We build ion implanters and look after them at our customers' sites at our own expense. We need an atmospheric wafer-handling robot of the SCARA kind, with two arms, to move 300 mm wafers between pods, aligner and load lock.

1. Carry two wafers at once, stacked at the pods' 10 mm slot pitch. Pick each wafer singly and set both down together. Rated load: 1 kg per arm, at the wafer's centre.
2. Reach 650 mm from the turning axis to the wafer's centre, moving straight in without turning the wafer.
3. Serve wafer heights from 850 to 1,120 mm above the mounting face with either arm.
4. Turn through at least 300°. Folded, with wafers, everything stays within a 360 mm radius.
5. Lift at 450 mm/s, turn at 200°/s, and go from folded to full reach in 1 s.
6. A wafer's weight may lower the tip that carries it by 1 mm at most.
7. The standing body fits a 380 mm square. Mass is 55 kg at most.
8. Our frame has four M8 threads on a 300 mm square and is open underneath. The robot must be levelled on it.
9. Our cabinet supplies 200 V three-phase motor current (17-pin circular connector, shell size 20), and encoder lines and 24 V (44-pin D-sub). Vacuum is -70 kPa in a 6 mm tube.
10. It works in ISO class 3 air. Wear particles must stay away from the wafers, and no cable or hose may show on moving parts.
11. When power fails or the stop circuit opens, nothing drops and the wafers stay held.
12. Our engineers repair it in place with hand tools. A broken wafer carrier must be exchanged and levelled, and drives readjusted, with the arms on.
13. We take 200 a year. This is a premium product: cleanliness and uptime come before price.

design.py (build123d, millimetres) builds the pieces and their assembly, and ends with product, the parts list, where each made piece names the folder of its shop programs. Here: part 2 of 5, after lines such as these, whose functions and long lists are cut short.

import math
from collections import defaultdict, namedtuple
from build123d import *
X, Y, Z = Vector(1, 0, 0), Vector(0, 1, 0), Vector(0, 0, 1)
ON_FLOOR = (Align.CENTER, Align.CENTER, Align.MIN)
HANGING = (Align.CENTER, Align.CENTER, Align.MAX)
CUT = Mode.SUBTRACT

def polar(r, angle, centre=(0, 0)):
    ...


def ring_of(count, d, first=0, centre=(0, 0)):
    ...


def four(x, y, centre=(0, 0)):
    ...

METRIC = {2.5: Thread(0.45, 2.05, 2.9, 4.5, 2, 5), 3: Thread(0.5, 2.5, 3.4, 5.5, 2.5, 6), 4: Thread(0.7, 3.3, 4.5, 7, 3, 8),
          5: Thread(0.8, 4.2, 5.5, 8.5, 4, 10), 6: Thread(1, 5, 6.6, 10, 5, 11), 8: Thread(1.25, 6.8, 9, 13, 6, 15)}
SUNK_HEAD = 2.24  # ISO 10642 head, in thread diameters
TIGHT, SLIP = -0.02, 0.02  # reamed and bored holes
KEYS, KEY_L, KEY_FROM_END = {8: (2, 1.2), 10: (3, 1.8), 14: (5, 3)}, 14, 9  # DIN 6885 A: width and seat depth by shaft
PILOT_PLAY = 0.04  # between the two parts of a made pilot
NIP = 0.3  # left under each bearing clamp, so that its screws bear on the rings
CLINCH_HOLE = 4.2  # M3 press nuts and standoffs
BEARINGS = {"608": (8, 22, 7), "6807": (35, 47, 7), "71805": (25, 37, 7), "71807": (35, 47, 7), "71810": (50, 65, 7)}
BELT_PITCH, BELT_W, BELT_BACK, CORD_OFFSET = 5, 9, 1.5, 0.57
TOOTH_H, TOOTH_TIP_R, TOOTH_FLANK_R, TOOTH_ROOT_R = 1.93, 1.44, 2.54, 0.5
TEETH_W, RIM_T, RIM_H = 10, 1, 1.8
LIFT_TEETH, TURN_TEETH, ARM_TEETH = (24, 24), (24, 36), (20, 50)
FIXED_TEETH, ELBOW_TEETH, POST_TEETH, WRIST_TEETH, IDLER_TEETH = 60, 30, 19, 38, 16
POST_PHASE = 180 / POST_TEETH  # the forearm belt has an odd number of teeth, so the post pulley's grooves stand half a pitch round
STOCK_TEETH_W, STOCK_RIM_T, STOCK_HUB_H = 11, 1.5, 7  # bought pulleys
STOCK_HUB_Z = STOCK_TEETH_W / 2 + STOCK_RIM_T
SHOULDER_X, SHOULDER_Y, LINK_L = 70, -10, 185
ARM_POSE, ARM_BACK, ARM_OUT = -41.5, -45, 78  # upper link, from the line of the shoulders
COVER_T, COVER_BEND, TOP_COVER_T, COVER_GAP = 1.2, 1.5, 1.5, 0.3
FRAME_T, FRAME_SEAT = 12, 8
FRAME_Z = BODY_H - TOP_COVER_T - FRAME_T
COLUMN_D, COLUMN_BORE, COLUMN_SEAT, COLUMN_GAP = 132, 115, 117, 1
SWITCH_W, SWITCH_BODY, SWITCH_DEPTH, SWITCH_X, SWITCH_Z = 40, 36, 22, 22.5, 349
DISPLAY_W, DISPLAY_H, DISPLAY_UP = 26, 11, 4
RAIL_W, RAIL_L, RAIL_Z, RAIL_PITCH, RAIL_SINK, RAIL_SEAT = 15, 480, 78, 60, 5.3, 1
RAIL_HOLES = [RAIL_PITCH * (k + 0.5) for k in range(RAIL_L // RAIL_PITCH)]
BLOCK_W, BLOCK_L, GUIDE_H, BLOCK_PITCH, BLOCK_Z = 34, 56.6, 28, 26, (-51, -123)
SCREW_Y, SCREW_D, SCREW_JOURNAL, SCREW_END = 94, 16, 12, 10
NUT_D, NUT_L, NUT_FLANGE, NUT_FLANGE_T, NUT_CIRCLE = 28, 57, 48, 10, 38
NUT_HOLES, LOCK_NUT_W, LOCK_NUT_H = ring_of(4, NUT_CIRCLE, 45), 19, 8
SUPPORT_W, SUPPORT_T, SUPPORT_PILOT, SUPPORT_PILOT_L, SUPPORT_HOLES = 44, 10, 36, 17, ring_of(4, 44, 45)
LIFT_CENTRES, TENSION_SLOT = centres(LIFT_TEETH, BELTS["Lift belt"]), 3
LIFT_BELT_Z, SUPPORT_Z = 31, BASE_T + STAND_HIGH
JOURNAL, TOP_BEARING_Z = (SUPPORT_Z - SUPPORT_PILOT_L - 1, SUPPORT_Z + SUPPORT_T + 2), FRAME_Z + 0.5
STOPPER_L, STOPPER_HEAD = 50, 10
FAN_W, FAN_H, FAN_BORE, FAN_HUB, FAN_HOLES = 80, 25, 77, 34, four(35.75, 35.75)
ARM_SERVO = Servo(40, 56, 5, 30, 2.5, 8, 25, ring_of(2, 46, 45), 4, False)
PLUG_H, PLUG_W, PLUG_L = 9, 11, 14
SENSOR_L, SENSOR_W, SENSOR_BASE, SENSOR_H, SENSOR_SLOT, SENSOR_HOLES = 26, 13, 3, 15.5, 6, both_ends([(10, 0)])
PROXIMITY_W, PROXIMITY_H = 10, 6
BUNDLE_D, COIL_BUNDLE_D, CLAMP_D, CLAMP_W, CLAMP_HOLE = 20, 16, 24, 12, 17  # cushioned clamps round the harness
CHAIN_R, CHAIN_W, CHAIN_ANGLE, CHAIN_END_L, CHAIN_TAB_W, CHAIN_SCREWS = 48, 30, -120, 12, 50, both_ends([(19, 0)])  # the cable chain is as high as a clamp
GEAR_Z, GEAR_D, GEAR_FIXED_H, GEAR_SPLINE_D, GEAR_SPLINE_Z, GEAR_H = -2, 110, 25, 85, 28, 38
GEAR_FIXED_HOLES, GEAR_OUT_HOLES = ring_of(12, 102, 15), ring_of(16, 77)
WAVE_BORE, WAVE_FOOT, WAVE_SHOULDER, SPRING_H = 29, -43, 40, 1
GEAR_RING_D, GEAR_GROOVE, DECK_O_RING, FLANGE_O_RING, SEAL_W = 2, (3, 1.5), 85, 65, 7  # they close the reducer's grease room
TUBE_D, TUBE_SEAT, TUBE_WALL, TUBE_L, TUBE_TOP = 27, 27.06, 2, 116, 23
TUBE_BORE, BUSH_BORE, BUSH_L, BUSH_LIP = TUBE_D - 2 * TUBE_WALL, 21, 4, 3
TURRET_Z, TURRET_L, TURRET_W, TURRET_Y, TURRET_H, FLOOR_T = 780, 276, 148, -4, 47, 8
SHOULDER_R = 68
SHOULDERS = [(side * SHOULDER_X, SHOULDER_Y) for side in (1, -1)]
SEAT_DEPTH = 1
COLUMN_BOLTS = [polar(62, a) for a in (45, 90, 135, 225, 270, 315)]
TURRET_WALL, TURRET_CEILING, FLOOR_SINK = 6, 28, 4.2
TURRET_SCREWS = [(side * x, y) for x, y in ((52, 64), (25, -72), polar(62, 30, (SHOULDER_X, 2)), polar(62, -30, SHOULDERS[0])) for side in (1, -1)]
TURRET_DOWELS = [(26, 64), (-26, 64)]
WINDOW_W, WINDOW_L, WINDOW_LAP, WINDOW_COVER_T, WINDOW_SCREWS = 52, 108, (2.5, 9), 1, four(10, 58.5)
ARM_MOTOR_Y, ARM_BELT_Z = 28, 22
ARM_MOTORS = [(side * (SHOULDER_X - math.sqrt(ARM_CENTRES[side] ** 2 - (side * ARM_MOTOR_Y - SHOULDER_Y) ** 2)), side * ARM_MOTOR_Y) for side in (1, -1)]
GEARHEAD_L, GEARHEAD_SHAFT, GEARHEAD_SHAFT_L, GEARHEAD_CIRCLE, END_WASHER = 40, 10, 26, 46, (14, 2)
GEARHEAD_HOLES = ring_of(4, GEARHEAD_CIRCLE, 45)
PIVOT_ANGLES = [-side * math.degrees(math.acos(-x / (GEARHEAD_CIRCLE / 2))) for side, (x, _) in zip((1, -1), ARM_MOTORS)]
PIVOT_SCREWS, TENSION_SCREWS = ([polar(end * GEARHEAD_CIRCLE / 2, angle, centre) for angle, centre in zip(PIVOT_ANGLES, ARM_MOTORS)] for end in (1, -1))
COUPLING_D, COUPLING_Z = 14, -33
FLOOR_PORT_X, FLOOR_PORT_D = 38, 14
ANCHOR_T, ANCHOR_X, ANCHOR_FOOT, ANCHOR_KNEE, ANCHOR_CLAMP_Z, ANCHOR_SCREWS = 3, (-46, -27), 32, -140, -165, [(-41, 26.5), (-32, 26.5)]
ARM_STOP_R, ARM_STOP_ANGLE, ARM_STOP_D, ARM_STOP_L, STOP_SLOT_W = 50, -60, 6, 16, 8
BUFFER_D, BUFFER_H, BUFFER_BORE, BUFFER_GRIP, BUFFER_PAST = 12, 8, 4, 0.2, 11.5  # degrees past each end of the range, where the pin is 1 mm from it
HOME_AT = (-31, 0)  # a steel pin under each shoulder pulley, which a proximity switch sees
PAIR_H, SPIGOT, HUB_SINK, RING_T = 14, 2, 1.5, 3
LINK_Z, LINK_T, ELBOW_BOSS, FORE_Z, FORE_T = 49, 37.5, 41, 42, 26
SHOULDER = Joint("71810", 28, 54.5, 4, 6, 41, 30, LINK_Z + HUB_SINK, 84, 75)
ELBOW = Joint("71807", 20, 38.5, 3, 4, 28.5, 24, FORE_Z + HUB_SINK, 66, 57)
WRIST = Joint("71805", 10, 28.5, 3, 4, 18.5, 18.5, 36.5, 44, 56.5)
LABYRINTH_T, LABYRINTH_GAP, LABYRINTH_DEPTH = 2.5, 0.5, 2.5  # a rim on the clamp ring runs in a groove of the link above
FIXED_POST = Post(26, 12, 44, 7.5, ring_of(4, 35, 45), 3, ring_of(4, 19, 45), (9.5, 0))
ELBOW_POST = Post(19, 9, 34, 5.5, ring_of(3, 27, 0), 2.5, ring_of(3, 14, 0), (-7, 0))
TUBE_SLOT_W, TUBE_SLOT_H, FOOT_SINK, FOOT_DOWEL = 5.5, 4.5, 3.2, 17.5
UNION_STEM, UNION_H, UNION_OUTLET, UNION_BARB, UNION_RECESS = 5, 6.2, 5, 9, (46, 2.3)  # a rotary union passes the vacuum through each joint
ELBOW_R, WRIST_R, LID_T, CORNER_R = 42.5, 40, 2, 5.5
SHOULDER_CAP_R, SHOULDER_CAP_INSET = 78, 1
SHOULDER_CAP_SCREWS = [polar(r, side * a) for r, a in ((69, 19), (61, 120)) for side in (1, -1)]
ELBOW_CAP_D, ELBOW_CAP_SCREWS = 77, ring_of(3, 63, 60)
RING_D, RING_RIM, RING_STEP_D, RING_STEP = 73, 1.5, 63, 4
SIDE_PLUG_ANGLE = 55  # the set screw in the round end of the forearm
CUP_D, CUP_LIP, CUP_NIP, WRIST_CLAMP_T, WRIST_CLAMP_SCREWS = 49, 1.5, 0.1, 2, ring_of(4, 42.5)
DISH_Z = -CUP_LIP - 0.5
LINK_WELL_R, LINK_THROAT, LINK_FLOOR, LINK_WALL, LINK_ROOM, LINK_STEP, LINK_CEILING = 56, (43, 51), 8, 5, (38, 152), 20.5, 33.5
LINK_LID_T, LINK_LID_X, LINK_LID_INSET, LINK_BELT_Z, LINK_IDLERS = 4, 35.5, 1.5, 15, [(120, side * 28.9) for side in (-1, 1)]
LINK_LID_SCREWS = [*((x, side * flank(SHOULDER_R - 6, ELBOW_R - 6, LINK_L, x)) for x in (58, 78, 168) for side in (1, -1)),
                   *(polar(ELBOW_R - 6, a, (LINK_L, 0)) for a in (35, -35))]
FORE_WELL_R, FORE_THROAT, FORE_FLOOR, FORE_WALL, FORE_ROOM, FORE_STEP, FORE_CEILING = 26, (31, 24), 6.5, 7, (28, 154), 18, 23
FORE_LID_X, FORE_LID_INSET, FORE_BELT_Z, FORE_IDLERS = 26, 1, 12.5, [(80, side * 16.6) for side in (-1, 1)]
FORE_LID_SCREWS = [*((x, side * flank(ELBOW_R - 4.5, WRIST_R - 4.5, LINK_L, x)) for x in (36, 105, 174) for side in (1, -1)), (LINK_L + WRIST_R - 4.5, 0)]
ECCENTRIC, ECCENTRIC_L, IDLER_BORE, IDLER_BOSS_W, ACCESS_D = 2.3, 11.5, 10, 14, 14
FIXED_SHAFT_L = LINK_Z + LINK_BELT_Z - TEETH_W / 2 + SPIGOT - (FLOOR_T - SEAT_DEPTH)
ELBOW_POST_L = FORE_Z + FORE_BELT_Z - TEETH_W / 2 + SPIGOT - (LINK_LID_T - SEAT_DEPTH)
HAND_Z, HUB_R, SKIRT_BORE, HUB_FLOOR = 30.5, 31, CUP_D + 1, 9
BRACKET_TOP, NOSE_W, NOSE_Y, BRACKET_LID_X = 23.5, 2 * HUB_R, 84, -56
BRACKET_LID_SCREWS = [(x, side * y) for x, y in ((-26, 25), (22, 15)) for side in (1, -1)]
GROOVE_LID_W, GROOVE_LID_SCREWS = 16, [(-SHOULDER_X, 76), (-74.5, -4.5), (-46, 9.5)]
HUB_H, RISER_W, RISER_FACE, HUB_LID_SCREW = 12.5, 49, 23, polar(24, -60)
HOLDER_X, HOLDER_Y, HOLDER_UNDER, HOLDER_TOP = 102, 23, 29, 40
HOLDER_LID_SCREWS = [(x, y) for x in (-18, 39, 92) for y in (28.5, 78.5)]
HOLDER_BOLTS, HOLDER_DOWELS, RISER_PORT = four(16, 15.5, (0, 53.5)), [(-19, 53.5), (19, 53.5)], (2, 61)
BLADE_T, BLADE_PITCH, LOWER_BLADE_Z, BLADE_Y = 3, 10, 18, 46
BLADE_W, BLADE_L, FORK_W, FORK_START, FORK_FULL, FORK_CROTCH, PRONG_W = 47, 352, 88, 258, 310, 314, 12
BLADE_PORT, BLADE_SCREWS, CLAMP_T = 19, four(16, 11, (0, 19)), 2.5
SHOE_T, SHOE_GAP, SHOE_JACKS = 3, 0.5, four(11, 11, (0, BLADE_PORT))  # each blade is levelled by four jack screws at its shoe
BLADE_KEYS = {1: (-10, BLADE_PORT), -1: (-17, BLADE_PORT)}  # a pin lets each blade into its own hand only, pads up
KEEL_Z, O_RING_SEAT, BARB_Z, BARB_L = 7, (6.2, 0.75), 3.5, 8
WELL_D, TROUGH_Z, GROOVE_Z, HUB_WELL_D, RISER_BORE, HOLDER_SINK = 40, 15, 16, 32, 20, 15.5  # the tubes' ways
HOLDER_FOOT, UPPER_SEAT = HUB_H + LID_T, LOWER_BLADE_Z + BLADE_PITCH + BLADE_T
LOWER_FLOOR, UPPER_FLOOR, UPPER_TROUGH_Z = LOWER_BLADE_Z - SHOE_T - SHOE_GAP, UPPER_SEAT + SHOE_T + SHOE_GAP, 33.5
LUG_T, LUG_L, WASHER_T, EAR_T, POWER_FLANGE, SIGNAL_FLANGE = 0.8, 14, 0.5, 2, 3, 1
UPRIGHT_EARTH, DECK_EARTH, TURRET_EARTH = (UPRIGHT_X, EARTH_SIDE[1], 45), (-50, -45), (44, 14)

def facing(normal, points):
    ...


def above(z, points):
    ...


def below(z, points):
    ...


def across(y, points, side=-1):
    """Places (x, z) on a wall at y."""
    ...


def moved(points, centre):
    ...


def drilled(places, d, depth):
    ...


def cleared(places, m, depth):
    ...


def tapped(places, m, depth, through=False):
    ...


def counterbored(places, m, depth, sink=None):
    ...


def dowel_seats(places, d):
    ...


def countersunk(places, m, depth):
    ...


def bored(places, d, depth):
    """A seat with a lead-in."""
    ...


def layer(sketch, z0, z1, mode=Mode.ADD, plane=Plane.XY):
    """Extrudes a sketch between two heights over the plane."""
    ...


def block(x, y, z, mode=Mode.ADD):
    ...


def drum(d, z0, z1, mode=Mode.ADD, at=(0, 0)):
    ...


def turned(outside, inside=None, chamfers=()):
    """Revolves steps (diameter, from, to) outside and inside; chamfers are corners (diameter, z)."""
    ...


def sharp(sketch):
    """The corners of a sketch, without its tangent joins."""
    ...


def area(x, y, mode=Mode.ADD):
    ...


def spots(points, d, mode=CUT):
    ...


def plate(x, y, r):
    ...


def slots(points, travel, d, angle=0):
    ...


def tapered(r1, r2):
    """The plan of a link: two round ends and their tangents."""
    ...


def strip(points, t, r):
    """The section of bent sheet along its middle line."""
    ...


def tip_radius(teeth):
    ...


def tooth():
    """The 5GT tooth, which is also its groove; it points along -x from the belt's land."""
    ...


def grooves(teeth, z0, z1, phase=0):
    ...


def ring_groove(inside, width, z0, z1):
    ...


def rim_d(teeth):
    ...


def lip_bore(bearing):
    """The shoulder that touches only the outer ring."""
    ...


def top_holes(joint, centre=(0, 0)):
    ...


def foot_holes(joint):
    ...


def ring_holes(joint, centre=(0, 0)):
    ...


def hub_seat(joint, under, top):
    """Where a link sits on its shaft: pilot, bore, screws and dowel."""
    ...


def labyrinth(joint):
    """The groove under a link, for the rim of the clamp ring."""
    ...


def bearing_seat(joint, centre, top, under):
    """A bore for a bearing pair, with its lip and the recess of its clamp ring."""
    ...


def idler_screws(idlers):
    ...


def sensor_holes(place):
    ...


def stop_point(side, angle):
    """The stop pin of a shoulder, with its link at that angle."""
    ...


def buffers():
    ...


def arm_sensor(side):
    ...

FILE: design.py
# ================================================================ Made pieces: turret
def turret_plan(inset=0):
    return plate((inset - TURRET_L / 2, TURRET_L / 2 - inset), (TURRET_Y - TURRET_W / 2 + inset, TURRET_Y + TURRET_W / 2 - inset), SHOULDER_R - inset)


def make_turret_floor():
    with BuildPart() as floor:
        layer(turret_plan(), 0, FLOOR_T)
        drilled(below(0, [(0, 0)]), COLUMN_D, SEAT_DEPTH)
        counterbored(above(FLOOR_T, COLUMN_BOLTS), 4, FLOOR_T, FLOOR_SINK)
        countersunk(below(0, TURRET_SCREWS), 4, FLOOR_T)
        dowel_seats(above(FLOOR_T, TURRET_DOWELS), 4)
        drilled(above(FLOOR_T, SHOULDERS), FIXED_POST.foot, SEAT_DEPTH)
        tapped(above(FLOOR_T, [hole for centre in SHOULDERS for hole in moved(FIXED_POST.foot_holes, centre)]), 3, FLOOR_T, through=True)
        tapped([hole for side in (1, -1) for hole in sensor_holes(arm_sensor(side))], 3, FLOOR_T, through=True)
        drilled(above(FLOOR_T, [(side * (SHOULDER_X + FOOT_DOWEL), SHOULDER_Y) for side in (1, -1)]), 4 + TIGHT, FLOOR_T)
        tapped(above(FLOOR_T, ANCHOR_SCREWS), 3, FLOOR_T, through=True)
        tapped(above(FLOOR_T, [TURRET_EARTH]), 4, FLOOR_T, through=True)
        drilled(above(FLOOR_T, [(side * FLOOR_PORT_X, SHOULDER_Y) for side in (1, -1)]), FLOOR_PORT_D, FLOOR_T)
        cleared(above(FLOOR_T, PIVOT_SCREWS), 4, FLOOR_T)
        for centre, screw, angle in zip(ARM_MOTORS, TENSION_SCREWS, PIVOT_ANGLES):
            layer(slots([centre], TENSION_SLOT, ARM_SERVO.pilot + 0.6, angle + 90), 0, FLOOR_T, CUT)
            layer(slots([screw], 2 * TENSION_SLOT, METRIC[4].clear, angle + 90), 0, FLOOR_T, CUT)
    return floor.part


def make_cable_anchor():
    """Hangs beside the arm motors and holds the upper end of the harness on the turn axis"""
    t = ANCHOR_T
    leg, foot, end, tip = (CLAMP_D + t) / 2, SEAT_DEPTH - t / 2, ANCHOR_CLAMP_Z - 8, -CLAMP_HOLE + 8
    with BuildPart() as anchor:
        layer(strip([(ANCHOR_FOOT, foot), (leg, foot), (leg, end)], t, t), *ANCHOR_X, plane=Plane.YZ)
        with BuildSketch(Plane.XZ.offset(-CLAMP_D / 2)):
            Polygon((ANCHOR_X[1], ANCHOR_KNEE), (ANCHOR_X[1], end), (tip, end), (tip, ANCHOR_CLAMP_Z + 8), align=None)
        extrude(amount=t, dir=Y)
        cleared(above(SEAT_DEPTH, ANCHOR_SCREWS), 3, t)
        drilled(across(CLAMP_D / 2, [(-CLAMP_HOLE, ANCHOR_CLAMP_Z)]), CLINCH_HOLE, t)
    return anchor.part


def make_turret_housing():
    """The motor pulleys go in through its window, and a key reaches the tension screws there. The stop slots are blind."""
    with BuildPart() as housing:
        layer(turret_plan(), FLOOR_T, TURRET_H)
        with BuildSketch(Plane.XY.offset(FLOOR_T)) as room:
            add(turret_plan(TURRET_WALL))
            spots(TURRET_SCREWS + TURRET_DOWELS, 10)
            fillet(sharp(room), CORNER_R)
        extrude(amount=TURRET_CEILING - FLOOR_T, mode=CUT)
        layer(plate((-WINDOW_W / 2, WINDOW_W / 2), (-WINDOW_L / 2, WINDOW_L / 2), 6.5), TURRET_CEILING, TURRET_H, CUT)
        for centre in SHOULDERS:
            bearing_seat(SHOULDER, centre, TURRET_H, TURRET_CEILING)
        with BuildSketch(Plane.XY.offset(TURRET_H - BUFFER_H)):
            for side in (1, -1):
                SlotArc(Edge.make_three_point_arc(*[stop_point(side, a) for a in (ARM_BACK - BUFFER_PAST, 0, ARM_OUT + BUFFER_PAST)]), STOP_SLOT_W)
            spots(buffers(), BUFFER_D - BUFFER_GRIP, Mode.ADD)
        extrude(amount=BUFFER_H, dir=Z, mode=CUT)
        tapped(below(FLOOR_T, TURRET_SCREWS), 4, 10)
        drilled(below(FLOOR_T, TURRET_DOWELS), 4 + SLIP, 7)
        tapped(above(TURRET_H, WINDOW_SCREWS), 3, 8)
    return housing.part


def make_turret_cover():
    with BuildPart() as cover:
        with BuildSketch():
            RectangleRounded(WINDOW_W + 2 * WINDOW_LAP[0], WINDOW_L + 2 * WINDOW_LAP[1], 8)
            spots(WINDOW_SCREWS, METRIC[3].clear)
        extrude(amount=WINDOW_COVER_T)
    return cover.part


# ================================================================ Made pieces: arm joints
def hollow_shaft(joint):
    """z = 0 under the bearing pair. The pulley is screwed and dowelled to its foot and the next link to its top."""
    d, top = BEARINGS[joint.bearing][0], joint.top - joint.seat
    with BuildPart() as shaft:
        turned([(d, -SPIGOT, PAIR_H), (joint.collar, PAIR_H, top)], [(joint.bore, -SPIGOT, top)], [(d, -SPIGOT), (joint.collar, top), (joint.bore, top), (joint.bore, -SPIGOT)])
        tapped(above(top, top_holes(joint)) + below(-SPIGOT, foot_holes(joint)), joint.screw, 3 * joint.screw - 1)
        dowel_seats(above(top, foot_holes(joint)[:1]) + below(-SPIGOT, top_holes(joint)[:1]), 3)
    return shaft.part


def make_shoulder_shaft():
    return hollow_shaft(SHOULDER)


def make_elbow_shaft():
    return hollow_shaft(ELBOW)


def make_wrist_shaft():
    return hollow_shaft(WRIST)


def clamp_ring(joint):
    bore, top = lip_bore(joint.bearing), joint.top - joint.seat - PAIR_H
    rim = bore + 2 * LABYRINTH_T
    with BuildPart() as ring:
        turned([(joint.ring, 0, RING_T), (rim, RING_T, top)], [(bore, 0, top)], [(rim, top), (joint.ring, 0)])
        countersunk(above(RING_T, ring_holes(joint)), 3, RING_T)
    return ring.part


def make_shoulder_ring():
    return clamp_ring(SHOULDER)


def make_elbow_ring():
    return clamp_ring(ELBOW)


def make_wrist_ring():
    """A steel cup for the wrist bearings. Its flange seats hard on the forearm, and its steps and the hub's skirt form a labyrinth."""
    d, bore, lip, step = WRIST.ring - PILOT_PLAY, BEARINGS[WRIST.bearing][1], lip_bore(WRIST.bearing), FORE_T + RING_STEP
    foot, top = WRIST.seat - CUP_LIP, WRIST.seat + PAIR_H - CUP_NIP
    with BuildPart() as ring:
        turned([(d, foot, FORE_T), (RING_D, FORE_T, FORE_T + RING_RIM), (RING_STEP_D, FORE_T + RING_RIM, step), (CUP_D, step, top)],
               [(lip, foot, WRIST.seat), (bore, WRIST.seat, top)], [(d, foot), (bore, top), (RING_D, FORE_T + RING_RIM)])
        countersunk(above(step, ring_holes(WRIST)), 2.5, RING_STEP)
        tapped(above(top, WRIST_CLAMP_SCREWS), 2.5, 4.6)
    return ring.part


def make_wrist_clamp():
    """Springs down onto the cup, whose top is faced to suit its bearing pair."""
    with BuildSketch() as outline:
        Circle(CUP_D / 2)
        Circle(lip_bore(WRIST.bearing) / 2, mode=CUT)
    with BuildPart() as clamp:
        layer(outline.sketch, 0, WRIST_CLAMP_T)
        countersunk(above(WRIST_CLAMP_T, WRIST_CLAMP_SCREWS), 2.5, WRIST_CLAMP_T)
    return clamp.part


def pulley_grip(joint):
    """Screw length, and how much of it stands out of the shaft."""
    return {SHOULDER: (16, 7.5), ELBOW: (16, 9.5), WRIST: (12, 6)}[joint]


def driven_pulley(joint, teeth, belt_z):
    """z = 0 under the bearing pair, whose inner rings it clamps. Its rim carries the belt, and its teeth have a lead-in."""
    low, high, tip, socket = belt_z - joint.seat - TEETH_W / 2, belt_z - joint.seat + TEETH_W / 2, 2 * tip_radius(teeth), BEARINGS[joint.bearing][0] + SLIP
    foot, floor = low - RIM_T, -SPIGOT - NIP
    bores = [(joint.bore, foot, floor)]
    if joint is WRIST:  # tapped for its rotary union, which lies in a recess
        bores = [(UNION_RECESS[0], foot, foot + UNION_RECESS[1]), (UNION_STEM, foot + UNION_RECESS[1], floor)]
    with BuildPart() as pulley:
        turned([(rim_d(teeth), foot, low), (tip, low, high), (joint.collar, high, 0)], [*bores, (socket, floor, 0)], [(socket, 0), bores[0][:2], (tip, high)])
        grooves(teeth, low, high)
        counterbored(below(foot, foot_holes(joint)), joint.screw, -foot, -SPIGOT - pulley_grip(joint)[1] - foot)
        drilled(below(foot, top_holes(joint)[:1]), 3 + SLIP, -foot)
    return pulley.part


def make_shoulder_pulley():
    with BuildPart() as pulley:
        add(driven_pulley(SHOULDER, ARM_TEETH[1], ARM_BELT_Z))
        dowel_seats(below(ARM_BELT_Z - TEETH_W / 2 - RIM_T - SHOULDER.seat, [HOME_AT]), 4)
    return pulley.part


def make_elbow_pulley():
    return driven_pulley(ELBOW, ELBOW_TEETH, LINK_BELT_Z)


def make_wrist_pulley():
    """Dished round its collar, to clear the foot of the wrist ring."""
    with BuildPart() as pulley:
        add(driven_pulley(WRIST, WRIST_TEETH, FORE_BELT_Z))
        ring_groove(WRIST.collar, (WRIST.ring + 1 - WRIST.collar) / 2, DISH_Z, 0)
    return pulley.part


def standing_post(post, length):
    """Stands inside a hollow shaft and holds a pulley still; the vacuum tube enters by the slot in its foot."""
    with BuildPart() as shaft:
        turned([(post.foot - PILOT_PLAY, 0, post.foot_t), (post.d, post.foot_t, length)], [(post.bore, 0, length)],
               [(post.foot - PILOT_PLAY, 0), (post.d, length), (post.bore, length)])
        block((-post.foot, 0), (-TUBE_SLOT_W / 2, TUBE_SLOT_W / 2), (0, TUBE_SLOT_H), CUT)
        tapped(above(length, post.holes), post.screw, 8)
        dowel_seats(above(length, [post.dowel]), 3)
    return shaft.part


def make_fixed_shaft():
    with BuildPart() as shaft:
        add(standing_post(FIXED_POST, FIXED_SHAFT_L))
        counterbored(above(FIXED_POST.foot_t, FIXED_POST.foot_holes), 3, FIXED_POST.foot_t, FOOT_SINK)
        drilled(below(0, [(FOOT_DOWEL, 0)]), 4 + SLIP, FIXED_POST.foot_t)
    return shaft.part


def make_elbow_post():
    with BuildPart() as post:
        add(standing_post(ELBOW_POST, ELBOW_POST_L))
        tapped(below(0, ELBOW_POST.foot_holes), 3, ELBOW_POST.foot_t, through=True)
    return post.part


def standing_pulley(post, teeth, phase=0):
    """z = 0 in the middle of the belt. Dowelled to its post, and tapped in the middle for a rotary union."""
    low, high, tip, socket = -TEETH_W / 2, TEETH_W / 2, 2 * tip_radius(teeth), post.d + SLIP
    top = high + RIM_T
    with BuildPart() as pulley:
        turned([(tip, low, high), (rim_d(teeth), high, top)], [(socket, low, low + SPIGOT), (UNION_STEM, low + SPIGOT, top)], [(socket, low), (tip, low)])
        grooves(teeth, low, high, phase)
        counterbored(above(top, post.holes), post.screw, top - low)
        drilled(above(top, [post.dowel]), 3 + SLIP, top - low)
    return pulley.part


def make_fixed_pulley():
    return standing_pulley(FIXED_POST, FIXED_TEETH)


def make_post_pulley():
    return standing_pulley(ELBOW_POST, POST_TEETH, POST_PHASE)


def make_idler_eccentric():
    """Carries the idler's bearings. A pin key in the second hole turns it, and its screw clamps it."""
    d = IDLER_BORE
    with BuildPart() as bush:
        turned([(d + 2, 0, RIM_T), (d, RIM_T, ECCENTRIC_L)], chamfers=[(d, ECCENTRIC_L)])
        cleared(below(0, [(ECCENTRIC, 0)]), 3, ECCENTRIC_L)
        drilled(below(0, [(-ECCENTRIC, 0)]), 2, 4)
    return bush.part


# ================================================================ Made pieces: links
def lid_plan(r1, r2, start, inset):
    with BuildSketch(mode=Mode.PRIVATE) as outline:
        add(tapered(r1 - inset, r2 - inset))
        area((-r1, start), (-r1, r1), CUT)
        fillet(sharp(outline), CORNER_R)
    return outline.sketch


def ceiling_plan(room, end, idlers):
    """The deep part of a link's room, round the idlers' bosses."""
    with BuildSketch(mode=Mode.PRIVATE) as outline:
        add(room)
        area((end, 2 * LINK_L), (-LINK_L, LINK_L), CUT)
        with Locations(*[(x, y + math.copysign(SHOULDER_R / 2, y)) for x, y in idler_screws(idlers)]):
            SlotCenterToCenter(SHOULDER_R, IDLER_BOSS_W, rotation=90, mode=CUT)
        fillet(sharp(outline), CORNER_R)
    return outline.sketch


def well_plan(r, throat):
    """The room of a standing pulley, with the way out for its belt."""
    with BuildSketch(mode=Mode.PRIVATE) as outline:
        Circle(r)
        area((0, throat[0]), (-throat[1], throat[1]))
        fillet(sharp(outline), CORNER_R)
    return outline.sketch


def make_upper_link():
    elbow = (LINK_L, 0)
    with BuildSketch() as room:
        add(tapered(SHOULDER_R - LINK_WALL, ELBOW_R - LINK_WALL))
        area((-SHOULDER_R, LINK_ROOM[0]), (-SHOULDER_R, SHOULDER_R), CUT)
        spots(LINK_LID_SCREWS, 8)
        fillet(sharp(room), CORNER_R)
    with BuildPart() as link:
        layer(tapered(SHOULDER_R, ELBOW_R), 0, LINK_T)
        drum(2 * ELBOW_R - 1, LINK_T, ELBOW_BOSS, at=elbow)
        layer(well_plan(LINK_WELL_R, LINK_THROAT), LINK_FLOOR, LINK_T, CUT)
        layer(lid_plan(SHOULDER_R, ELBOW_R, LINK_LID_X, LINK_LID_INSET), 0, LINK_LID_T, CUT)
        layer(room.sketch, LINK_LID_T, LINK_STEP, CUT)
        layer(ceiling_plan(room.sketch, LINK_ROOM[1], LINK_IDLERS), LINK_STEP, LINK_CEILING, CUT)
        hub_seat(SHOULDER, 0, LINK_FLOOR)
        labyrinth(SHOULDER)
        bearing_seat(ELBOW, elbow, ELBOW_BOSS, LINK_STEP)
        drilled(below(0, [polar(ARM_STOP_R, side * ARM_STOP_ANGLE) for side in (1, -1)]), ARM_STOP_D + TIGHT, LINK_FLOOR)
        tapped(below(LINK_LID_T, LINK_LID_SCREWS), 3, 8)
        tapped(below(LINK_STEP, idler_screws(LINK_IDLERS)), 3, 6)
        tapped(above(LINK_T, SHOULDER_CAP_SCREWS), 2.5, 7)
    return link.part


def make_link_lid():
    with BuildPart() as lid:
        layer(lid_plan(SHOULDER_R, ELBOW_R, LINK_LID_X + PILOT_PLAY, LINK_LID_INSET + PILOT_PLAY), 0, LINK_LID_T)
        drilled(above(LINK_LID_T, [(LINK_L, 0)]), ELBOW_POST.foot, SEAT_DEPTH)
        drilled(above(LINK_LID_T, idler_screws(LINK_IDLERS)), ACCESS_D, LINK_LID_T)  # for tensioning the belt
        drilled(above(LINK_LID_T, idler_screws(LINK_IDLERS)), ACCESS_D + 4, LINK_LID_T - LID_T)
        countersunk(below(0, LINK_LID_SCREWS + moved(ELBOW_POST.foot_holes, (LINK_L, 0))), 3, LINK_LID_T)
    return lid.part


def lid(outline, screws):
    with BuildPart() as cover:
        layer(outline, 0, LID_T)
        countersunk(above(LID_T, screws), 2.5, LID_T)
    return cover.part


def make_shoulder_cap():
    with BuildSketch() as outline:
        add(tapered(SHOULDER_R - SHOULDER_CAP_INSET, ELBOW_R - SHOULDER_CAP_INSET))
        Circle(SHOULDER_CAP_R, mode=Mode.INTERSECT)
        fillet(sharp(outline), 30)
    return lid(outline.sketch, SHOULDER_CAP_SCREWS)


def side_plug():
    return facing(Vector(polar(1, SIDE_PLUG_ANGLE)), [(*polar(WRIST_R, SIDE_PLUG_ANGLE, (LINK_L, 0)), FORE_T / 2)])[0]


def make_forearm():
    wrist = (LINK_L, 0)
    room = lid_plan(ELBOW_R, WRIST_R, FORE_ROOM[0], FORE_WALL)
    with BuildPart() as arm:
        layer(tapered(ELBOW_R, WRIST_R), 0, FORE_T)
        layer(well_plan(FORE_WELL_R, FORE_THROAT), FORE_FLOOR, FORE_T, CUT)
        layer(lid_plan(ELBOW_R, WRIST_R, FORE_LID_X, FORE_LID_INSET), 0, LID_T, CUT)
        layer(room, LID_T, FORE_STEP, CUT)
        layer(ceiling_plan(room, FORE_ROOM[1], FORE_IDLERS), FORE_STEP, FORE_CEILING, CUT)
        hub_seat(ELBOW, 0, FORE_FLOOR)
        labyrinth(ELBOW)
        bored(above(FORE_T, [wrist]), WRIST.ring, FORE_T - FORE_STEP)
        tapped(above(FORE_T, ring_holes(WRIST, wrist)), 2.5, FORE_T - FORE_STEP, through=True)
        tapped([side_plug()], 3, FORE_WALL + 1, through=True)
        tapped(below(LID_T, FORE_LID_SCREWS) + above(FORE_T, ELBOW_CAP_SCREWS), 2.5, 7)
        tapped(below(FORE_STEP, idler_screws(FORE_IDLERS)), 3, 5.3)
    return arm.part


def make_forearm_lid():
    """Drawn face up; it is fitted face down."""
    with BuildSketch() as outline:
        add(lid_plan(ELBOW_R, WRIST_R, FORE_LID_X + 0.3, FORE_LID_INSET + 0.3))
        spots(idler_screws(FORE_IDLERS), ACCESS_D)  # for tensioning the belt
    return lid(outline.sketch, FORE_LID_SCREWS)


def make_elbow_cap():
    with BuildSketch() as outline:
        Circle(ELBOW_CAP_D / 2)
    return lid(outline.sketch, ELBOW_CAP_SCREWS)


# ================================================================ Made pieces: hands
def wrist_hub():
    """The skirt over the wrist ring, and the seat on the shaft."""
    under = WRIST.top - HUB_SINK - HAND_Z
    drilled(below(0, [(0, 0)]), SKIRT_BORE, under)
    hub_seat(WRIST, under, HUB_FLOOR)


def blade_seat(x, floor, mouth, back):
    """A channel for the blade's root and its shoe, open to the front, with the threads of the fixing and jack screws and the key pin's seat."""
    up = 1 if mouth > floor else -1
    places = lambda points: facing(Z * up, [(x + up * u, BLADE_Y + v, floor) for u, v in points])
    layer(plate((x - BLADE_W / 2 - 0.1, x + BLADE_W / 2 + 0.1), (BLADE_Y, NOSE_Y + 10), 3.5), *sorted((floor, mouth)), CUT)
    tapped(places(BLADE_SCREWS + SHOE_JACKS), 3, abs(floor - back), through=True)
    drilled(places([BLADE_KEYS[up]]), 3 + TIGHT, abs(floor - back))


def bracket_plan():
    left, right = -SHOULDER_X - NOSE_W / 2, -SHOULDER_X + NOSE_W / 2
    with BuildSketch(mode=Mode.PRIVATE) as outline:
        with Locations(((left + HUB_R) / 2, 0)):
            SlotOverall(HUB_R - left, 2 * HUB_R)
        area((left, right), (0, NOSE_Y))
        fillet([v for v in sharp(outline) if v.Y < NOSE_Y - 1], 8)
    return outline.sketch

def make_lower_bracket():
    x, port = -SHOULDER_X, BLADE_Y + BLADE_PORT
    with BuildPart() as bracket:
        layer(bracket_plan(), KEEL_Z, BRACKET_TOP)
        drum(2 * HUB_R, 0, KEEL_Z)
        block((BRACKET_LID_X, HUB_R), (-HUB_R, HUB_R), (BRACKET_TOP - LID_T, BRACKET_TOP), CUT)
        block((BRACKET_LID_X, HUB_R), (HUB_R, NOSE_Y), (BRACKET_TOP - LID_T, BRACKET_TOP), CUT)
        # The tube's way: a well over the shaft, a trough, and a groove underneath
        drum(WELL_D, HUB_FLOOR, BRACKET_TOP, CUT)
        layer(plate((BRACKET_LID_X + 3, 0), (-4, 4), 3.5), TROUGH_Z, BRACKET_TOP, CUT)
        with BuildSketch() as groove:
            area((x - 5, -HUB_R - 5), (-5, 5))
            area((x - 5, x + 5), (-5, port + 5))
            fillet([v for v in groove.vertices() if abs(v.Y) < 6 and v.X < x + 6], 14)
            fillet(sharp(groove), 3.5)
        extrude(amount=GROOVE_Z, mode=CUT)
        wrist_hub()
        blade_seat(x, LOWER_FLOOR, BRACKET_TOP, KEEL_Z)
        tapped(above(BRACKET_TOP - LID_T, BRACKET_LID_SCREWS), 2.5, 7)
        tapped(below(KEEL_Z, GROOVE_LID_SCREWS), 2.5, 5)
    return bracket.part


def make_bracket_lid():
    with BuildSketch() as outline:
        Circle(HUB_R)
        area((BRACKET_LID_X + 0.3, 0), (-HUB_R, HUB_R))
    return lid(outline.sketch, BRACKET_LID_SCREWS)


def make_groove_lid():
    """Closes the groove under the lower bracket, and leaves the jack screws open beside it"""
    x, half = -SHOULDER_X, GROOVE_LID_W / 2
    with BuildSketch() as outline:
        area((x - half, -HUB_R - 1), (-half, 13))
        area((x - half, x + half), (-half, NOSE_Y - 4))
        fillet(sharp(outline), 3.5)
    with BuildPart() as cover:
        layer(outline.sketch, 0, LID_T)
        countersunk(below(0, GROOVE_LID_SCREWS), 2.5, LID_T)
    return cover.part


def hub_plan():
    with BuildSketch(mode=Mode.PRIVATE) as outline:
        Circle(HUB_R)
        area((-RISER_W / 2, RISER_W / 2), (0, NOSE_Y))
        fillet([v for v in sharp(outline) if v.Y < NOSE_Y - 1], 6.5)
    return outline.sketch


def make_upper_hub():
    with BuildPart() as hub:
        layer(hub_plan(), 0, HUB_H)
        with BuildSketch(Plane.XY.offset(HUB_FLOOR)) as trough:  # the tube's way
            Circle(HUB_WELL_D / 2)
            area((-5, 5), (0, RISER_PORT[1] + 6))
            fillet(sharp(trough), 3.5)
        extrude(amount=HUB_H - HUB_FLOOR, mode=CUT)
        wrist_hub()
        tapped(above(HUB_H, HOLDER_BOLTS), 4, HUB_H, through=True)
        dowel_seats(above(HUB_H, HOLDER_DOWELS), 3)
        tapped(above(HUB_H, [HUB_LID_SCREW]), 2.5, 5)
    return hub.part


def make_hub_lid():
    with BuildSketch() as outline:
        add(hub_plan())
        spots(HOLDER_BOLTS, METRIC[4].clear)
        spots(HOLDER_DOWELS, METRIC[3].clear)
        spots([RISER_PORT], RISER_BORE)
    return lid(outline.sketch, [HUB_LID_SCREW])


def holder_plan():
    return plate((-RISER_W / 2, HOLDER_X), (HOLDER_Y, NOSE_Y), 1.5)


def make_upper_holder():
    port = BLADE_Y + BLADE_PORT
    with BuildPart() as holder:
        layer(holder_plan(), HOLDER_FOOT, HOLDER_TOP)
        block((RISER_FACE, HOLDER_X), (HOLDER_Y, NOSE_Y), (HOLDER_FOOT, HOLDER_UNDER), CUT)
        blade_seat(SHOULDER_X, UPPER_FLOOR, HOLDER_UNDER, HOLDER_TOP)
        # The tube's way: up the riser and along a trough
        drilled(above(HOLDER_TOP, [RISER_PORT]), RISER_BORE, HOLDER_TOP - HOLDER_FOOT)
        layer(plate((0, SHOULDER_X + 6), (port - 5, port + 5), 3.5), UPPER_TROUGH_Z, HOLDER_TOP, CUT)
        counterbored(above(HOLDER_TOP, HOLDER_BOLTS), 4, HOLDER_TOP - HOLDER_FOOT, HOLDER_SINK)
        drilled(below(HOLDER_FOOT, HOLDER_DOWELS), 3 + SLIP, 6)
        tapped(above(HOLDER_TOP, HOLDER_LID_SCREWS), 2.5, HOLDER_TOP - UPPER_FLOOR)
    return holder.part


def make_holder_lid():
    return lid(holder_plan(), HOLDER_LID_SCREWS)


def root_plan():
    return plate((-BLADE_W / 2, BLADE_W / 2), (0, 2 * BLADE_PORT), 4)


def make_blade_clamp():
    with BuildPart() as clamp:
        layer(root_plan(), 0, CLAMP_T)
        countersunk(above(CLAMP_T, BLADE_SCREWS), 3, CLAMP_T)
    return clamp.part


def make_blade_shoe():
    """Backs the blade's root over the jack screws, and carries its O-ring and barb, so that levelling leaves the seal alone"""
    port = above(SHOE_T, [(0, BLADE_PORT)])
    with BuildPart() as shoe:
        layer(root_plan(), 0, SHOE_T)
        cleared(above(SHOE_T, [*BLADE_SCREWS, *BLADE_KEYS.values()]), 3, SHOE_T)
        tapped(port, 3, SHOE_T, through=True)
        drilled(port, *O_RING_SEAT)
    return shoe.part


# ================================================================ Bought pieces
def key_socket(key, top, depth):
    with BuildSketch(mode=Mode.PRIVATE) as socket:
        RegularPolygon(key / 2, 6, major_radius=False)
    layer(socket.sketch, top - depth, top, CUT)


def hexagon(flats, z0, z1):
    with BuildSketch(mode=Mode.PRIVATE) as outline:
        RegularPolygon(flats / 2, 6, major_radius=False)
    layer(outline.sketch, z0, z1)


def make_cap_screw(m, length):
    with BuildPart() as screw:
        turned([(m, -length, 0), (METRIC[m].head, 0, m)])
        key_socket(METRIC[m].key, m, 0.55 * m)
    return screw.part


def make_sunk_screw(m, length):
    with BuildPart() as screw:
        drum(m, -length, 0)
        Cone(m / 2, SUNK_HEAD * m / 2, (SUNK_HEAD - 1) * m / 2, align=HANGING)
        key_socket({2.5: 1.5, 3: 2, 4: 2.5, 5: 3}[m], 0, 0.44 * m)
    return screw.part


def make_button_screw(m, length):
    head, high = 1.9 * m, 0.55 * m
    with BuildPart() as screw:
        with BuildSketch(Plane.XZ):
            with BuildLine():
                Polyline((0.4 * m, high), (0, high), (0, -length), (m / 2, -length), (m / 2, 0), (head / 2, 0), (head / 2, 0.25))
                RadiusArc((head / 2, 0.25), (0.4 * m, high), -1.1 * m)
            make_face()
        revolve(axis=Axis.Z)
        key_socket(2, high, 1.1)
    return screw.part


def make_set_screw(m, length):
    with BuildPart() as screw:
        turned([(m, -length, 0)], chamfers=[(m, -length)])
        key_socket(m / 2, 0, 0.39 * length)
    return screw.part


def make_dowel(d, length):
    with BuildPart() as pin:
        Cylinder(d / 2, length, align=ON_FLOOR)
        chamfer(pin.edges().filter_by(GeomType.CIRCLE), d / 10)
    return pin.part


def make_nut(m, flats, high):
    with BuildPart() as nut:
        hexagon(flats, 0, high)
        drum(m, 0, high, CUT)
    return nut.part


def make_lock_nut():
    with BuildPart() as nut:
        layer(plate((-LOCK_NUT_W / 2, LOCK_NUT_W / 2), (-LOCK_NUT_W / 2, LOCK_NUT_W / 2), 3), 0, LOCK_NUT_H)
        drum(SCREW_JOURNAL, 0, LOCK_NUT_H, CUT)
        drilled(across(LOCK_NUT_W / 2, [(0, LOCK_NUT_H / 2)], 1), 2, 1.5)  # the socket of its locking screw
    return nut.part


def make_key(width):
    """Lies along z, its back on y = 0."""
    with BuildPart() as key:
        layer(slots([(0, 0)], KEY_L - width, width, 90), -width, 0, plane=Plane.XZ)
    return key.part


def key_floor(shaft):
    return shaft / 2 - KEYS[shaft][1]


def key_seat(shaft, z):
    width = KEYS[shaft][0]
    layer(slots([(0, z)], KEY_L - width, width, 90), -shaft, -key_floor(shaft), CUT, Plane.XZ)


def make_sleeve(*steps, bore):
    """Press nuts, standoffs, washers, bushes and grommets."""
    with BuildPart() as sleeve:
        turned(steps, [(bore, steps[0][1], steps[-1][2])])
    return sleeve.part


def make_tube_bush():
    """z = 0 on the end of the tube; its mouth is rounded."""
    with BuildPart() as bush:
        turned([(TUBE_BORE, -BUSH_L, 0), (TUBE_D + 3, 0, BUSH_LIP)], [(BUSH_BORE, -BUSH_L, BUSH_LIP)])
        fillet(bush.faces().sort_by(Axis.Z)[-1].inner_wires()[0].edges(), BUSH_LIP - 0.5)
    return bush.part


def make_shaft_seal():
    """Its lip looks up, toward the grease; the garter spring is left off"""
    shaft, bore = (d / 2 for d in BEARINGS["6807"][:2])
    with BuildPart() as seal:
        with BuildSketch(Plane.XZ):
            Polygon((shaft + 1, 0), (bore, 0), (bore, SEAL_W), (bore - 1.5, SEAL_W), (bore - 1.5, 1.5), (shaft + 2.2, 1.5), (shaft + 2.2, 6), (shaft + 0.8, 6), (shaft - 0.2, 5), (shaft + 1, 2.5), align=None)
        revolve(axis=Axis.Z)
    return seal.part


def make_idler(inner):
    """A toothed pulley on two bearings, whose balls are drawn as one ridge"""
    with BuildPart() as ring:
        if inner:
            turned([(12, 0, 2), (14, 2, TEETH_W - 2), (12, TEETH_W - 2, TEETH_W)], [(IDLER_BORE, 0, TEETH_W)])
        else:
            turned([(2 * tip_radius(IDLER_TEETH), 0, TEETH_W)], [(12.5, 0, 1.95), (14.1, 1.95, TEETH_W - 1.95), (12.5, TEETH_W - 1.95, TEETH_W)])
            grooves(IDLER_TEETH, 0, TEETH_W)
    return ring.part


def make_union_stem():
    """z = 0 on its seat; a barb lies under its thread."""
    with BuildPart() as stem:
        turned([(2.2, -2 * UNION_STEM, -UNION_STEM), (UNION_STEM, -UNION_STEM, 0), (3, 0, 3), (4, 3, 4), (3, 4, UNION_H - 0.8)])
        hexagon(7, 0, 2)
        drum(1.2, -2 * UNION_STEM, UNION_H, CUT)
    return stem.part


def make_union_head():
    """Its seal and balls are left off"""
    with BuildPart() as head:
        drum(8, 2.1, UNION_H)
        with Locations(*facing(X, [(0, 0, UNION_OUTLET)])):
            Cylinder(1.1, UNION_BARB, align=ON_FLOOR)
            Cylinder(0.6, UNION_BARB, align=ON_FLOOR, mode=CUT)
        drum(3.1, 0, UNION_H - 0.6, CUT)
        drum(4.1, 2.95, 4.05, CUT)
    return head.part


def make_ring(bearing, inner):
    """The balls are drawn as a ridge on the inner ring"""
    bore, outside, width = BEARINGS[bearing]
    split = bore + 0.32 * (outside - bore)
    with BuildPart() as ring:
        if inner:
            turned([(split, 0, 2), (split + 3, 2, width - 2), (split, width - 2, width)], [(bore, 0, width)])
        else:
            turned([(outside, 0, width)], [(split + 0.5, 0, 1.95), (split + 3.1, 1.95, width - 1.95), (split + 0.5, width - 1.95, width)])
    return ring.part


def make_o_ring(bore, d):
    with BuildPart() as ring:
        Torus((bore + d) / 2, d / 2)
    return ring.part


def rail_section(play):
    half = RAIL_W / 2 + play
    side = [(0, half), (6, half), (8, half - 2), (10, half - 2), (12, half), (RAIL_W + play, half)]
    with BuildSketch(mode=Mode.PRIVATE) as section:
        Polygon(*[(-x, y) for x, y in side], *[(-x, -y) for x, y in side[::-1]], align=None)
    return section.sketch


def make_rail():
    with BuildPart() as rail:
        layer(rail_section(0), 0, RAIL_L)
        counterbored(facing(-X, [(-RAIL_W, 0, z) for z in RAIL_HOLES]), 4, RAIL_W, RAIL_SINK)
    return rail.part


def make_guide_block():
    with BuildPart() as slider:
        block((-GUIDE_H, -4.7), (-BLOCK_W / 2, BLOCK_W / 2), (-19.4, 19.4))
        block((0.6 - GUIDE_H, -4.7), (0.4 - BLOCK_W / 2, BLOCK_W / 2 - 0.4), (-BLOCK_L / 2, BLOCK_L / 2))
        layer(rail_section(0.03), -BLOCK_L, BLOCK_L, CUT)
        drilled(facing(-X, [(-GUIDE_H, y, z) for y, z in four(BLOCK_PITCH / 2, BLOCK_PITCH / 2)]), 4, 5)
    return slider.part


def make_ball_screw():
    """The ball track is left off"""
    foot, hub = LIFT_BELT_Z - STOCK_HUB_Z, LIFT_BELT_Z + STOCK_HUB_Z + STOCK_HUB_H
    with BuildPart() as screw:
        turned([(SCREW_END, foot, hub), (SCREW_JOURNAL, hub, JOURNAL[1]), (SCREW_D, JOURNAL[1], FRAME_Z - 8), (11.5, FRAME_Z - 8, TOP_BEARING_Z), (BEARINGS["608"][0], TOP_BEARING_Z, TOP_BEARING_Z + FRAME_SEAT)],
               chamfers=[(SCREW_END, foot), (BEARINGS["608"][0], TOP_BEARING_Z + FRAME_SEAT)])
        key_seat(SCREW_END, foot + KEY_FROM_END)
    return screw.part


def make_ball_nut():
    with BuildPart() as nut:
        turned([(NUT_FLANGE, -NUT_FLANGE_T, 0), (NUT_D, 0, NUT_L - NUT_FLANGE_T)], [(SCREW_D + 0.1, -NUT_FLANGE_T, NUT_L - NUT_FLANGE_T)])
        block((-NUT_FLANGE, NUT_FLANGE), (-20, 20), (-NUT_L, NUT_L), Mode.INTERSECT)
        cleared(below(-NUT_FLANGE_T, NUT_HOLES + ring_of(2, NUT_CIRCLE)), 5, NUT_FLANGE_T)
    return nut.part


def make_support_housing():
    with BuildPart() as housing:
        layer(plate((-SUPPORT_W / 2, SUPPORT_W / 2), (-SUPPORT_W / 2, SUPPORT_W / 2), 7), 0, SUPPORT_T)
        drum(SUPPORT_PILOT, -SUPPORT_PILOT_L, 0)
        drum(18.1, -SUPPORT_PILOT_L, SUPPORT_T, CUT)
        drum(22.1, -12.05, 4.05, CUT)
        cleared(above(SUPPORT_T, SUPPORT_HOLES), 4, SUPPORT_T)
    return housing.part


def make_support_rings():
    low, high = (z - SUPPORT_Z for z in JOURNAL)
    with BuildPart() as rings:
        turned([(18, low, -12), (22, -12, 4), (18, 4, high)], [(SCREW_JOURNAL, low, high)])
    return rings.part


def servo_plugs(servo):
    """Middles of the power and the encoder plug."""
    x = (servo.width + PLUG_H) / 2
    return Vector(x, 6, -0.5 * servo.length), Vector(x, -6, 10 - servo.length)


def make_servo_case(servo):
    """z = 0 on the mounting face; brake and encoder lie in the rear of the case."""
    w, length = servo.width, servo.length
    with BuildPart() as case:
        layer(plate((-w / 2, w / 2), (-w / 2, w / 2), 3), -servo.flange, 0)
        with BuildSketch(Plane.XY.offset(-servo.flange)):
            Rectangle(w, w)
            with Locations(*four(w / 2, w / 2)):
                RectangleRounded(4.1 * servo.screw, 4.1 * servo.screw, servo.screw, mode=CUT)
        extrude(amount=servo.flange + 18 - length)
        drum(w - 1, -length, 18 - length)
        drum(servo.pilot, 0, servo.pilot_h)
        with Locations(*[plug - X for plug in servo_plugs(servo)]):
            Box(PLUG_H + 2, PLUG_W, PLUG_L)
        drum(servo.shaft + 0.1, 8 - length, servo.pilot_h, CUT)
        drum(w / 2 + 0.6, -0.55 * length - 0.05, -servo.flange - 3.95, CUT)
        cleared(above(0, servo.holes), servo.screw, servo.flange)
    return case.part


def make_servo_rotor(servo):
    magnets = (-0.55 * servo.length, -servo.flange - 4)
    with BuildPart() as rotor:
        turned([(servo.shaft, 9 - servo.length, magnets[0]), (servo.width / 2, *magnets), (servo.shaft, magnets[1], servo.shaft_l)], chamfers=[(servo.shaft, servo.shaft_l)])
        if servo.keyed:
            key_seat(servo.shaft, servo.shaft_l - KEY_FROM_END)
    return rotor.part


def make_gearhead_case():
    w = ARM_SERVO.width
    with BuildPart() as case:
        layer(plate((-w / 2, w / 2), (-w / 2, w / 2), 3), -GEARHEAD_L, 0)
        drum(ARM_SERVO.pilot, 0, 4)
        drum(GEARHEAD_SHAFT + 2.1, -4, 4, CUT)
        drum(26.1, -13, -3.95, CUT)
        drum(ARM_SERVO.pilot + SLIP, -GEARHEAD_L, -12.05, CUT)
        drilled(above(0, GEARHEAD_HOLES) + below(-GEARHEAD_L, ARM_SERVO.holes), 4, 9)
        drilled(facing(X, [(w / 2, 0, COUPLING_Z)]), 4, w / 2)
    return case.part


def make_gearhead_output():
    """Flexspline cup and output shaft; the teeth are left off"""
    shoulder = ARM_BELT_Z - SEAT_DEPTH - STOCK_HUB_Z - STOCK_HUB_H
    with BuildPart() as output:
        turned([(29.6, -30, -12.1), (26, -12.1, -4), (GEARHEAD_SHAFT + 2, -4, shoulder), (GEARHEAD_SHAFT, shoulder, GEARHEAD_SHAFT_L)], chamfers=[(GEARHEAD_SHAFT, GEARHEAD_SHAFT_L)])
        drilled(above(GEARHEAD_SHAFT_L, [(0, 0)]), 4, 10)
        drum(28.6, -30, -14, CUT)
        key_seat(GEARHEAD_SHAFT, GEARHEAD_SHAFT_L - KEY_FROM_END)
    return output.part


def make_gearhead_wave():
    with BuildPart() as wave:
        turned([(COUPLING_D, -36.5, -29), (28.4, -29, -23)], [(ARM_SERVO.shaft + SLIP, -36.5, -23)])
        drilled(facing(X, [(COUPLING_D / 2, 0, COUPLING_Z)]), 3, COUPLING_D / 2)
    return wave.part


def make_flexspline():
    """The teeth are left off"""
    with BuildPart() as spline:
        turned([(GEAR_D, 0, 3), (63, 3, GEAR_H - 1)], [(61.6, 0, GEAR_H - 1)])
        cleared(above(3, GEAR_FIXED_HOLES), 4, 3)
    return spline.part


def make_roller_outer_ring():
    with BuildPart() as ring:
        turned([(GEAR_D, 3, GEAR_FIXED_H)], [(88.1, 3, 10.95), (94.1, 10.95, 19.05), (88.1, 19.05, GEAR_FIXED_H)])
        cleared(above(GEAR_FIXED_H, GEAR_FIXED_HOLES), 4, GEAR_FIXED_H)
    return ring.part


def make_roller_inner_ring():
    with BuildPart() as ring:
        turned([(88, 5, 11), (94, 11, 19), (88, 19, GEAR_SPLINE_Z)], [(67, 5, GEAR_SPLINE_Z)])
        drilled(above(GEAR_SPLINE_Z, GEAR_OUT_HOLES), 4, 10)
    return ring.part


def make_circular_spline():
    with BuildPart() as spline:
        turned([(GEAR_SPLINE_D, GEAR_SPLINE_Z, GEAR_H)], [(63.2, GEAR_SPLINE_Z, GEAR_H)])
        cleared(above(GEAR_H, GEAR_OUT_HOLES), 4, GEAR_H - GEAR_SPLINE_Z)
    return spline.part


def make_wave_generator():
    d, collar, top = BEARINGS["6807"][0], 38.5, WAVE_SHOULDER + BEARINGS["6807"][2]
    with BuildPart() as wave:
        turned([(d, WAVE_FOOT, 0), (collar, 0, GEAR_SPLINE_Z), (61.4, GEAR_SPLINE_Z, GEAR_H - 1), (collar, GEAR_H - 1, WAVE_SHOULDER), (d, WAVE_SHOULDER, top)],
               [(WAVE_BORE, WAVE_FOOT, top)], [(d, WAVE_FOOT), (d, top)])
    return wave.part


def stock_hub(teeth):
    return {20: 22, 24: 26}[teeth]


def make_stock_pulley(teeth, bore, flanges=(-1, 1), set_screw=True):
    """z = 0 in the middle of the belt, the hub above. With one flange, it slides into its belt."""
    half, top, width, hub = STOCK_TEETH_W / 2, STOCK_HUB_Z + STOCK_HUB_H, KEYS[bore][0], stock_hub(teeth)
    with BuildPart() as pulley:
        turned([(hub, -STOCK_HUB_Z, -half), (2 * tip_radius(teeth), -half, half), (hub, half, top)])
        grooves(teeth, -half, half)
        for side in flanges:
            drum(rim_d(teeth), *sorted((side * half, side * STOCK_HUB_Z)))
        drum(bore + SLIP, -STOCK_HUB_Z, top, CUT)
        block((-(width + SLIP) / 2, (width + SLIP) / 2), (0, key_floor(bore) + width + 0.2), (-STOCK_HUB_Z, top), CUT)
        if set_screw:
            drilled(facing(X, [(hub / 2, 0, top - STOCK_HUB_H / 2)]), 4, hub / 2)
    return pulley.part


def belt_spans(wheels, offset):
    """The straight runs round wheels (x, y, radius), counter-clockwise."""
    spans = []
    for (x1, y1, r1), (x2, y2, r2) in zip(wheels, wheels[1:] + wheels[:1]):
        angle = math.degrees(math.atan2(y2 - y1, x2 - x1) - math.acos((r1 - r2) / math.dist((x1, y1), (x2, y2))))
        spans.append((Vector(polar(r1 + offset, angle, (x1, y1))), Vector(polar(r2 + offset, angle, (x2, y2)))))
    return spans


def make_belt(first, second, distance, idlers=()):
    """z = 0 in its middle. The teeth that lie in the pulleys are left off"""
    rollers, form = [(*at, tip_radius(IDLER_TEETH)) for at in idlers], tooth()
    wheels = [(0, 0, tip_radius(first)), *rollers[:1], (distance, 0, tip_radius(second)), *rollers[1:]]
    clear = [math.ceil(math.sqrt(2 * r * TOOTH_H)) + 2 for _, _, r in wheels]
    with BuildPart() as belt:
        with BuildSketch():
            for offset, mode in ((BELT_BACK, Mode.ADD), (0, CUT)):
                spans = belt_spans(wheels, offset)
                with BuildLine():
                    for (a, b), (c, _) in zip(spans, spans[1:] + spans[:1]):
                        Line(a, b)
                        TangentArc(b, c, tangent=b - a)
                make_face(mode=mode)
            for (a, b), start, end in zip(spans, clear, clear[1:] + clear[:1]):
                way = (b - a).normalized()
                with Locations(*[Plane(origin=a + way * s, x_dir=way.cross(Z), z_dir=Z).location for s in range(start, int((b - a).length) - end + 1, BELT_PITCH)]):
                    add(form)
        extrude(amount=BELT_W / 2, both=True)
    return belt.part


def make_chain_end():
    """z = 0 on its tab; the harness runs along y."""
    half = CHAIN_END_L / 2
    with BuildPart() as end:
        block((-CHAIN_W / 2, CHAIN_W / 2), (-half, half), (0, CLAMP_D))
        layer(plate((1 - CHAIN_TAB_W / 2, CHAIN_TAB_W / 2 - 1), (-half, half), 3), 0, EAR_T)
        block((-BUNDLE_D / 2, BUNDLE_D / 2), (-half, half), ((CLAMP_D - BUNDLE_D) / 2, (CLAMP_D + BUNDLE_D) / 2), CUT)
        cleared(above(EAR_T, CHAIN_SCREWS), 3, EAR_T)
    return end.part


def make_cable_clamp(bore):
    """z = 0 on its bracket, the screw at the origin."""
    middle = (CLAMP_HOLE, CLAMP_D / 2)
    with BuildPart() as clamp:
        with BuildSketch(Plane.XZ):
            spots([middle], CLAMP_D, Mode.ADD)
            area((-6, CLAMP_HOLE), (0, EAR_T))
            spots([middle], bore)
        extrude(amount=CLAMP_W / 2, both=True)
        cleared(above(EAR_T, [(0, 0)]), 3, EAR_T)
    return clamp.part


def make_tube_clip(height):
    with BuildPart() as clip:
        layer(plate((-5, 5), (-5, 5), 1), 0, 1)
        with BuildSketch(Plane.YZ):
            area((-2.6, 2.6), (0, height + 1.4))
            spots([(0, height)], 3.1)
            area((-1.1, 1.1), (height, height + 2), CUT)
        extrude(amount=3, both=True)
    return clip.part


def make_blanking_plug():
    """z = 0 on the outside of its lid."""
    r = ACCESS_D / 2
    with BuildPart() as plug:
        with BuildSketch(Plane.XZ):
            Polygon((0, -0.8), (r + 1.5, -0.8), (r + 1.5, 0), (r, 0), (r, LID_T), (r + 0.4, LID_T), (r - 0.4, LID_T + 1.2), (r - 0.8, LID_T + 1.2), (r - 0.8, 0), (0, 0), align=None)
        revolve(axis=Axis.Z)
        with PolarLocations(r, 6):
            Box(3, 1.5, 2 * LID_T, align=ON_FLOOR, mode=CUT)
    return plug.part


def make_jack_post():
    with BuildPart() as post:
        drum(3, -5, 0)
        hexagon(4.75, 0, 4.8)
        drum(2.3, 0.8, 4.8, CUT)
    return post.part


def make_stopper():
    """z = 0 on its urethane face."""
    with BuildPart() as stopper:
        drum(12, -4.5, 0)
        hexagon(13, -STOPPER_HEAD, -4.5)
        drum(8, -STOPPER_HEAD - STOPPER_L, -STOPPER_HEAD)
    return stopper.part


def make_stop_post():
    with BuildPart() as post:
        turned([(6, -10, 0), (14, 0, 30)], chamfers=[(14, 30)])
        key_socket(5, 30, 4)
    return post.part


def make_sensor():
    with BuildPart() as sensor:
        layer(plate((-SENSOR_L / 2, SENSOR_L / 2), (-SENSOR_W / 2, SENSOR_W / 2), 3), 0, SENSOR_BASE)
        block((-6.7, 6.7), (-3.2, 3.2), (0, SENSOR_H))
        block((-3.5, 3.5), (-SENSOR_W / 2, 0), (0, 5.5))
        block((-SENSOR_SLOT / 2, SENSOR_SLOT / 2), (-4, 4), (6.5, SENSOR_H), CUT)
        cleared(above(SENSOR_BASE, SENSOR_HOLES), 3, SENSOR_BASE)
    return sensor.part


def make_proximity_switch():
    with BuildPart() as sensor:
        layer(plate((-SENSOR_L / 2, SENSOR_L / 2), (-PROXIMITY_W / 2, PROXIMITY_W / 2), 2), 0, SENSOR_BASE)
        block((-6, 6), (-PROXIMITY_W / 2, PROXIMITY_W / 2), (0, PROXIMITY_H))
        cleared(above(SENSOR_BASE, SENSOR_HOLES), 3, SENSOR_BASE)
    return sensor.part


def make_fan():
    with BuildPart() as fan:
        layer(plate((-FAN_W / 2, FAN_W / 2), (-FAN_W / 2, FAN_W / 2), 4), 0, FAN_H)
        drum(FAN_BORE, 0, FAN_H, CUT)
        drum(FAN_HUB, 0, FAN_H - 2)
        with PolarLocations((FAN_BORE + FAN_HUB) / 4, 4, 45):
            Box(24, 3, 2.5, align=ON_FLOOR)
        with Locations((0, 0, 13)), PolarLocations(26, 7):
            Box(21, 20, 1, rotation=(50, 0, 0))
        cleared(above(FAN_H, FAN_HOLES), 4, FAN_H)
    return fan.part


def make_vacuum_switch():
    """z = 0 on the panel."""
    half = SWITCH_BODY / 2
    with BuildPart() as switch:
        layer(plate((-SWITCH_W / 2, SWITCH_W / 2), (-SWITCH_W / 2, SWITCH_W / 2), 1.5), 0, 3)
        block((-half, half), (-half, half), (-SWITCH_DEPTH, 0))
        for side in (1, -1):
            with BuildSketch(Plane.XZ):
                Polygon((side * half, -COVER_T), (side * (half + 0.7), -COVER_T), (side * half, -7), align=None)
            extrude(amount=5, both=True)
        block((-17, 17), (-17, 17), (2.5, 3), CUT)
        block((-DISPLAY_W / 2, DISPLAY_W / 2), (DISPLAY_UP - DISPLAY_H / 2, DISPLAY_UP + DISPLAY_H / 2), (1.5, 3), CUT)
        for x in (-10, 0, 10):
            layer(plate((x - 3.5, x + 3.5), (-13, -8), 1.5), 2.5, 3.2)
        for x in (6, -6):
            drum(7, -SWITCH_DEPTH - 5, -SWITCH_DEPTH, at=(x, -10))
    return switch.part
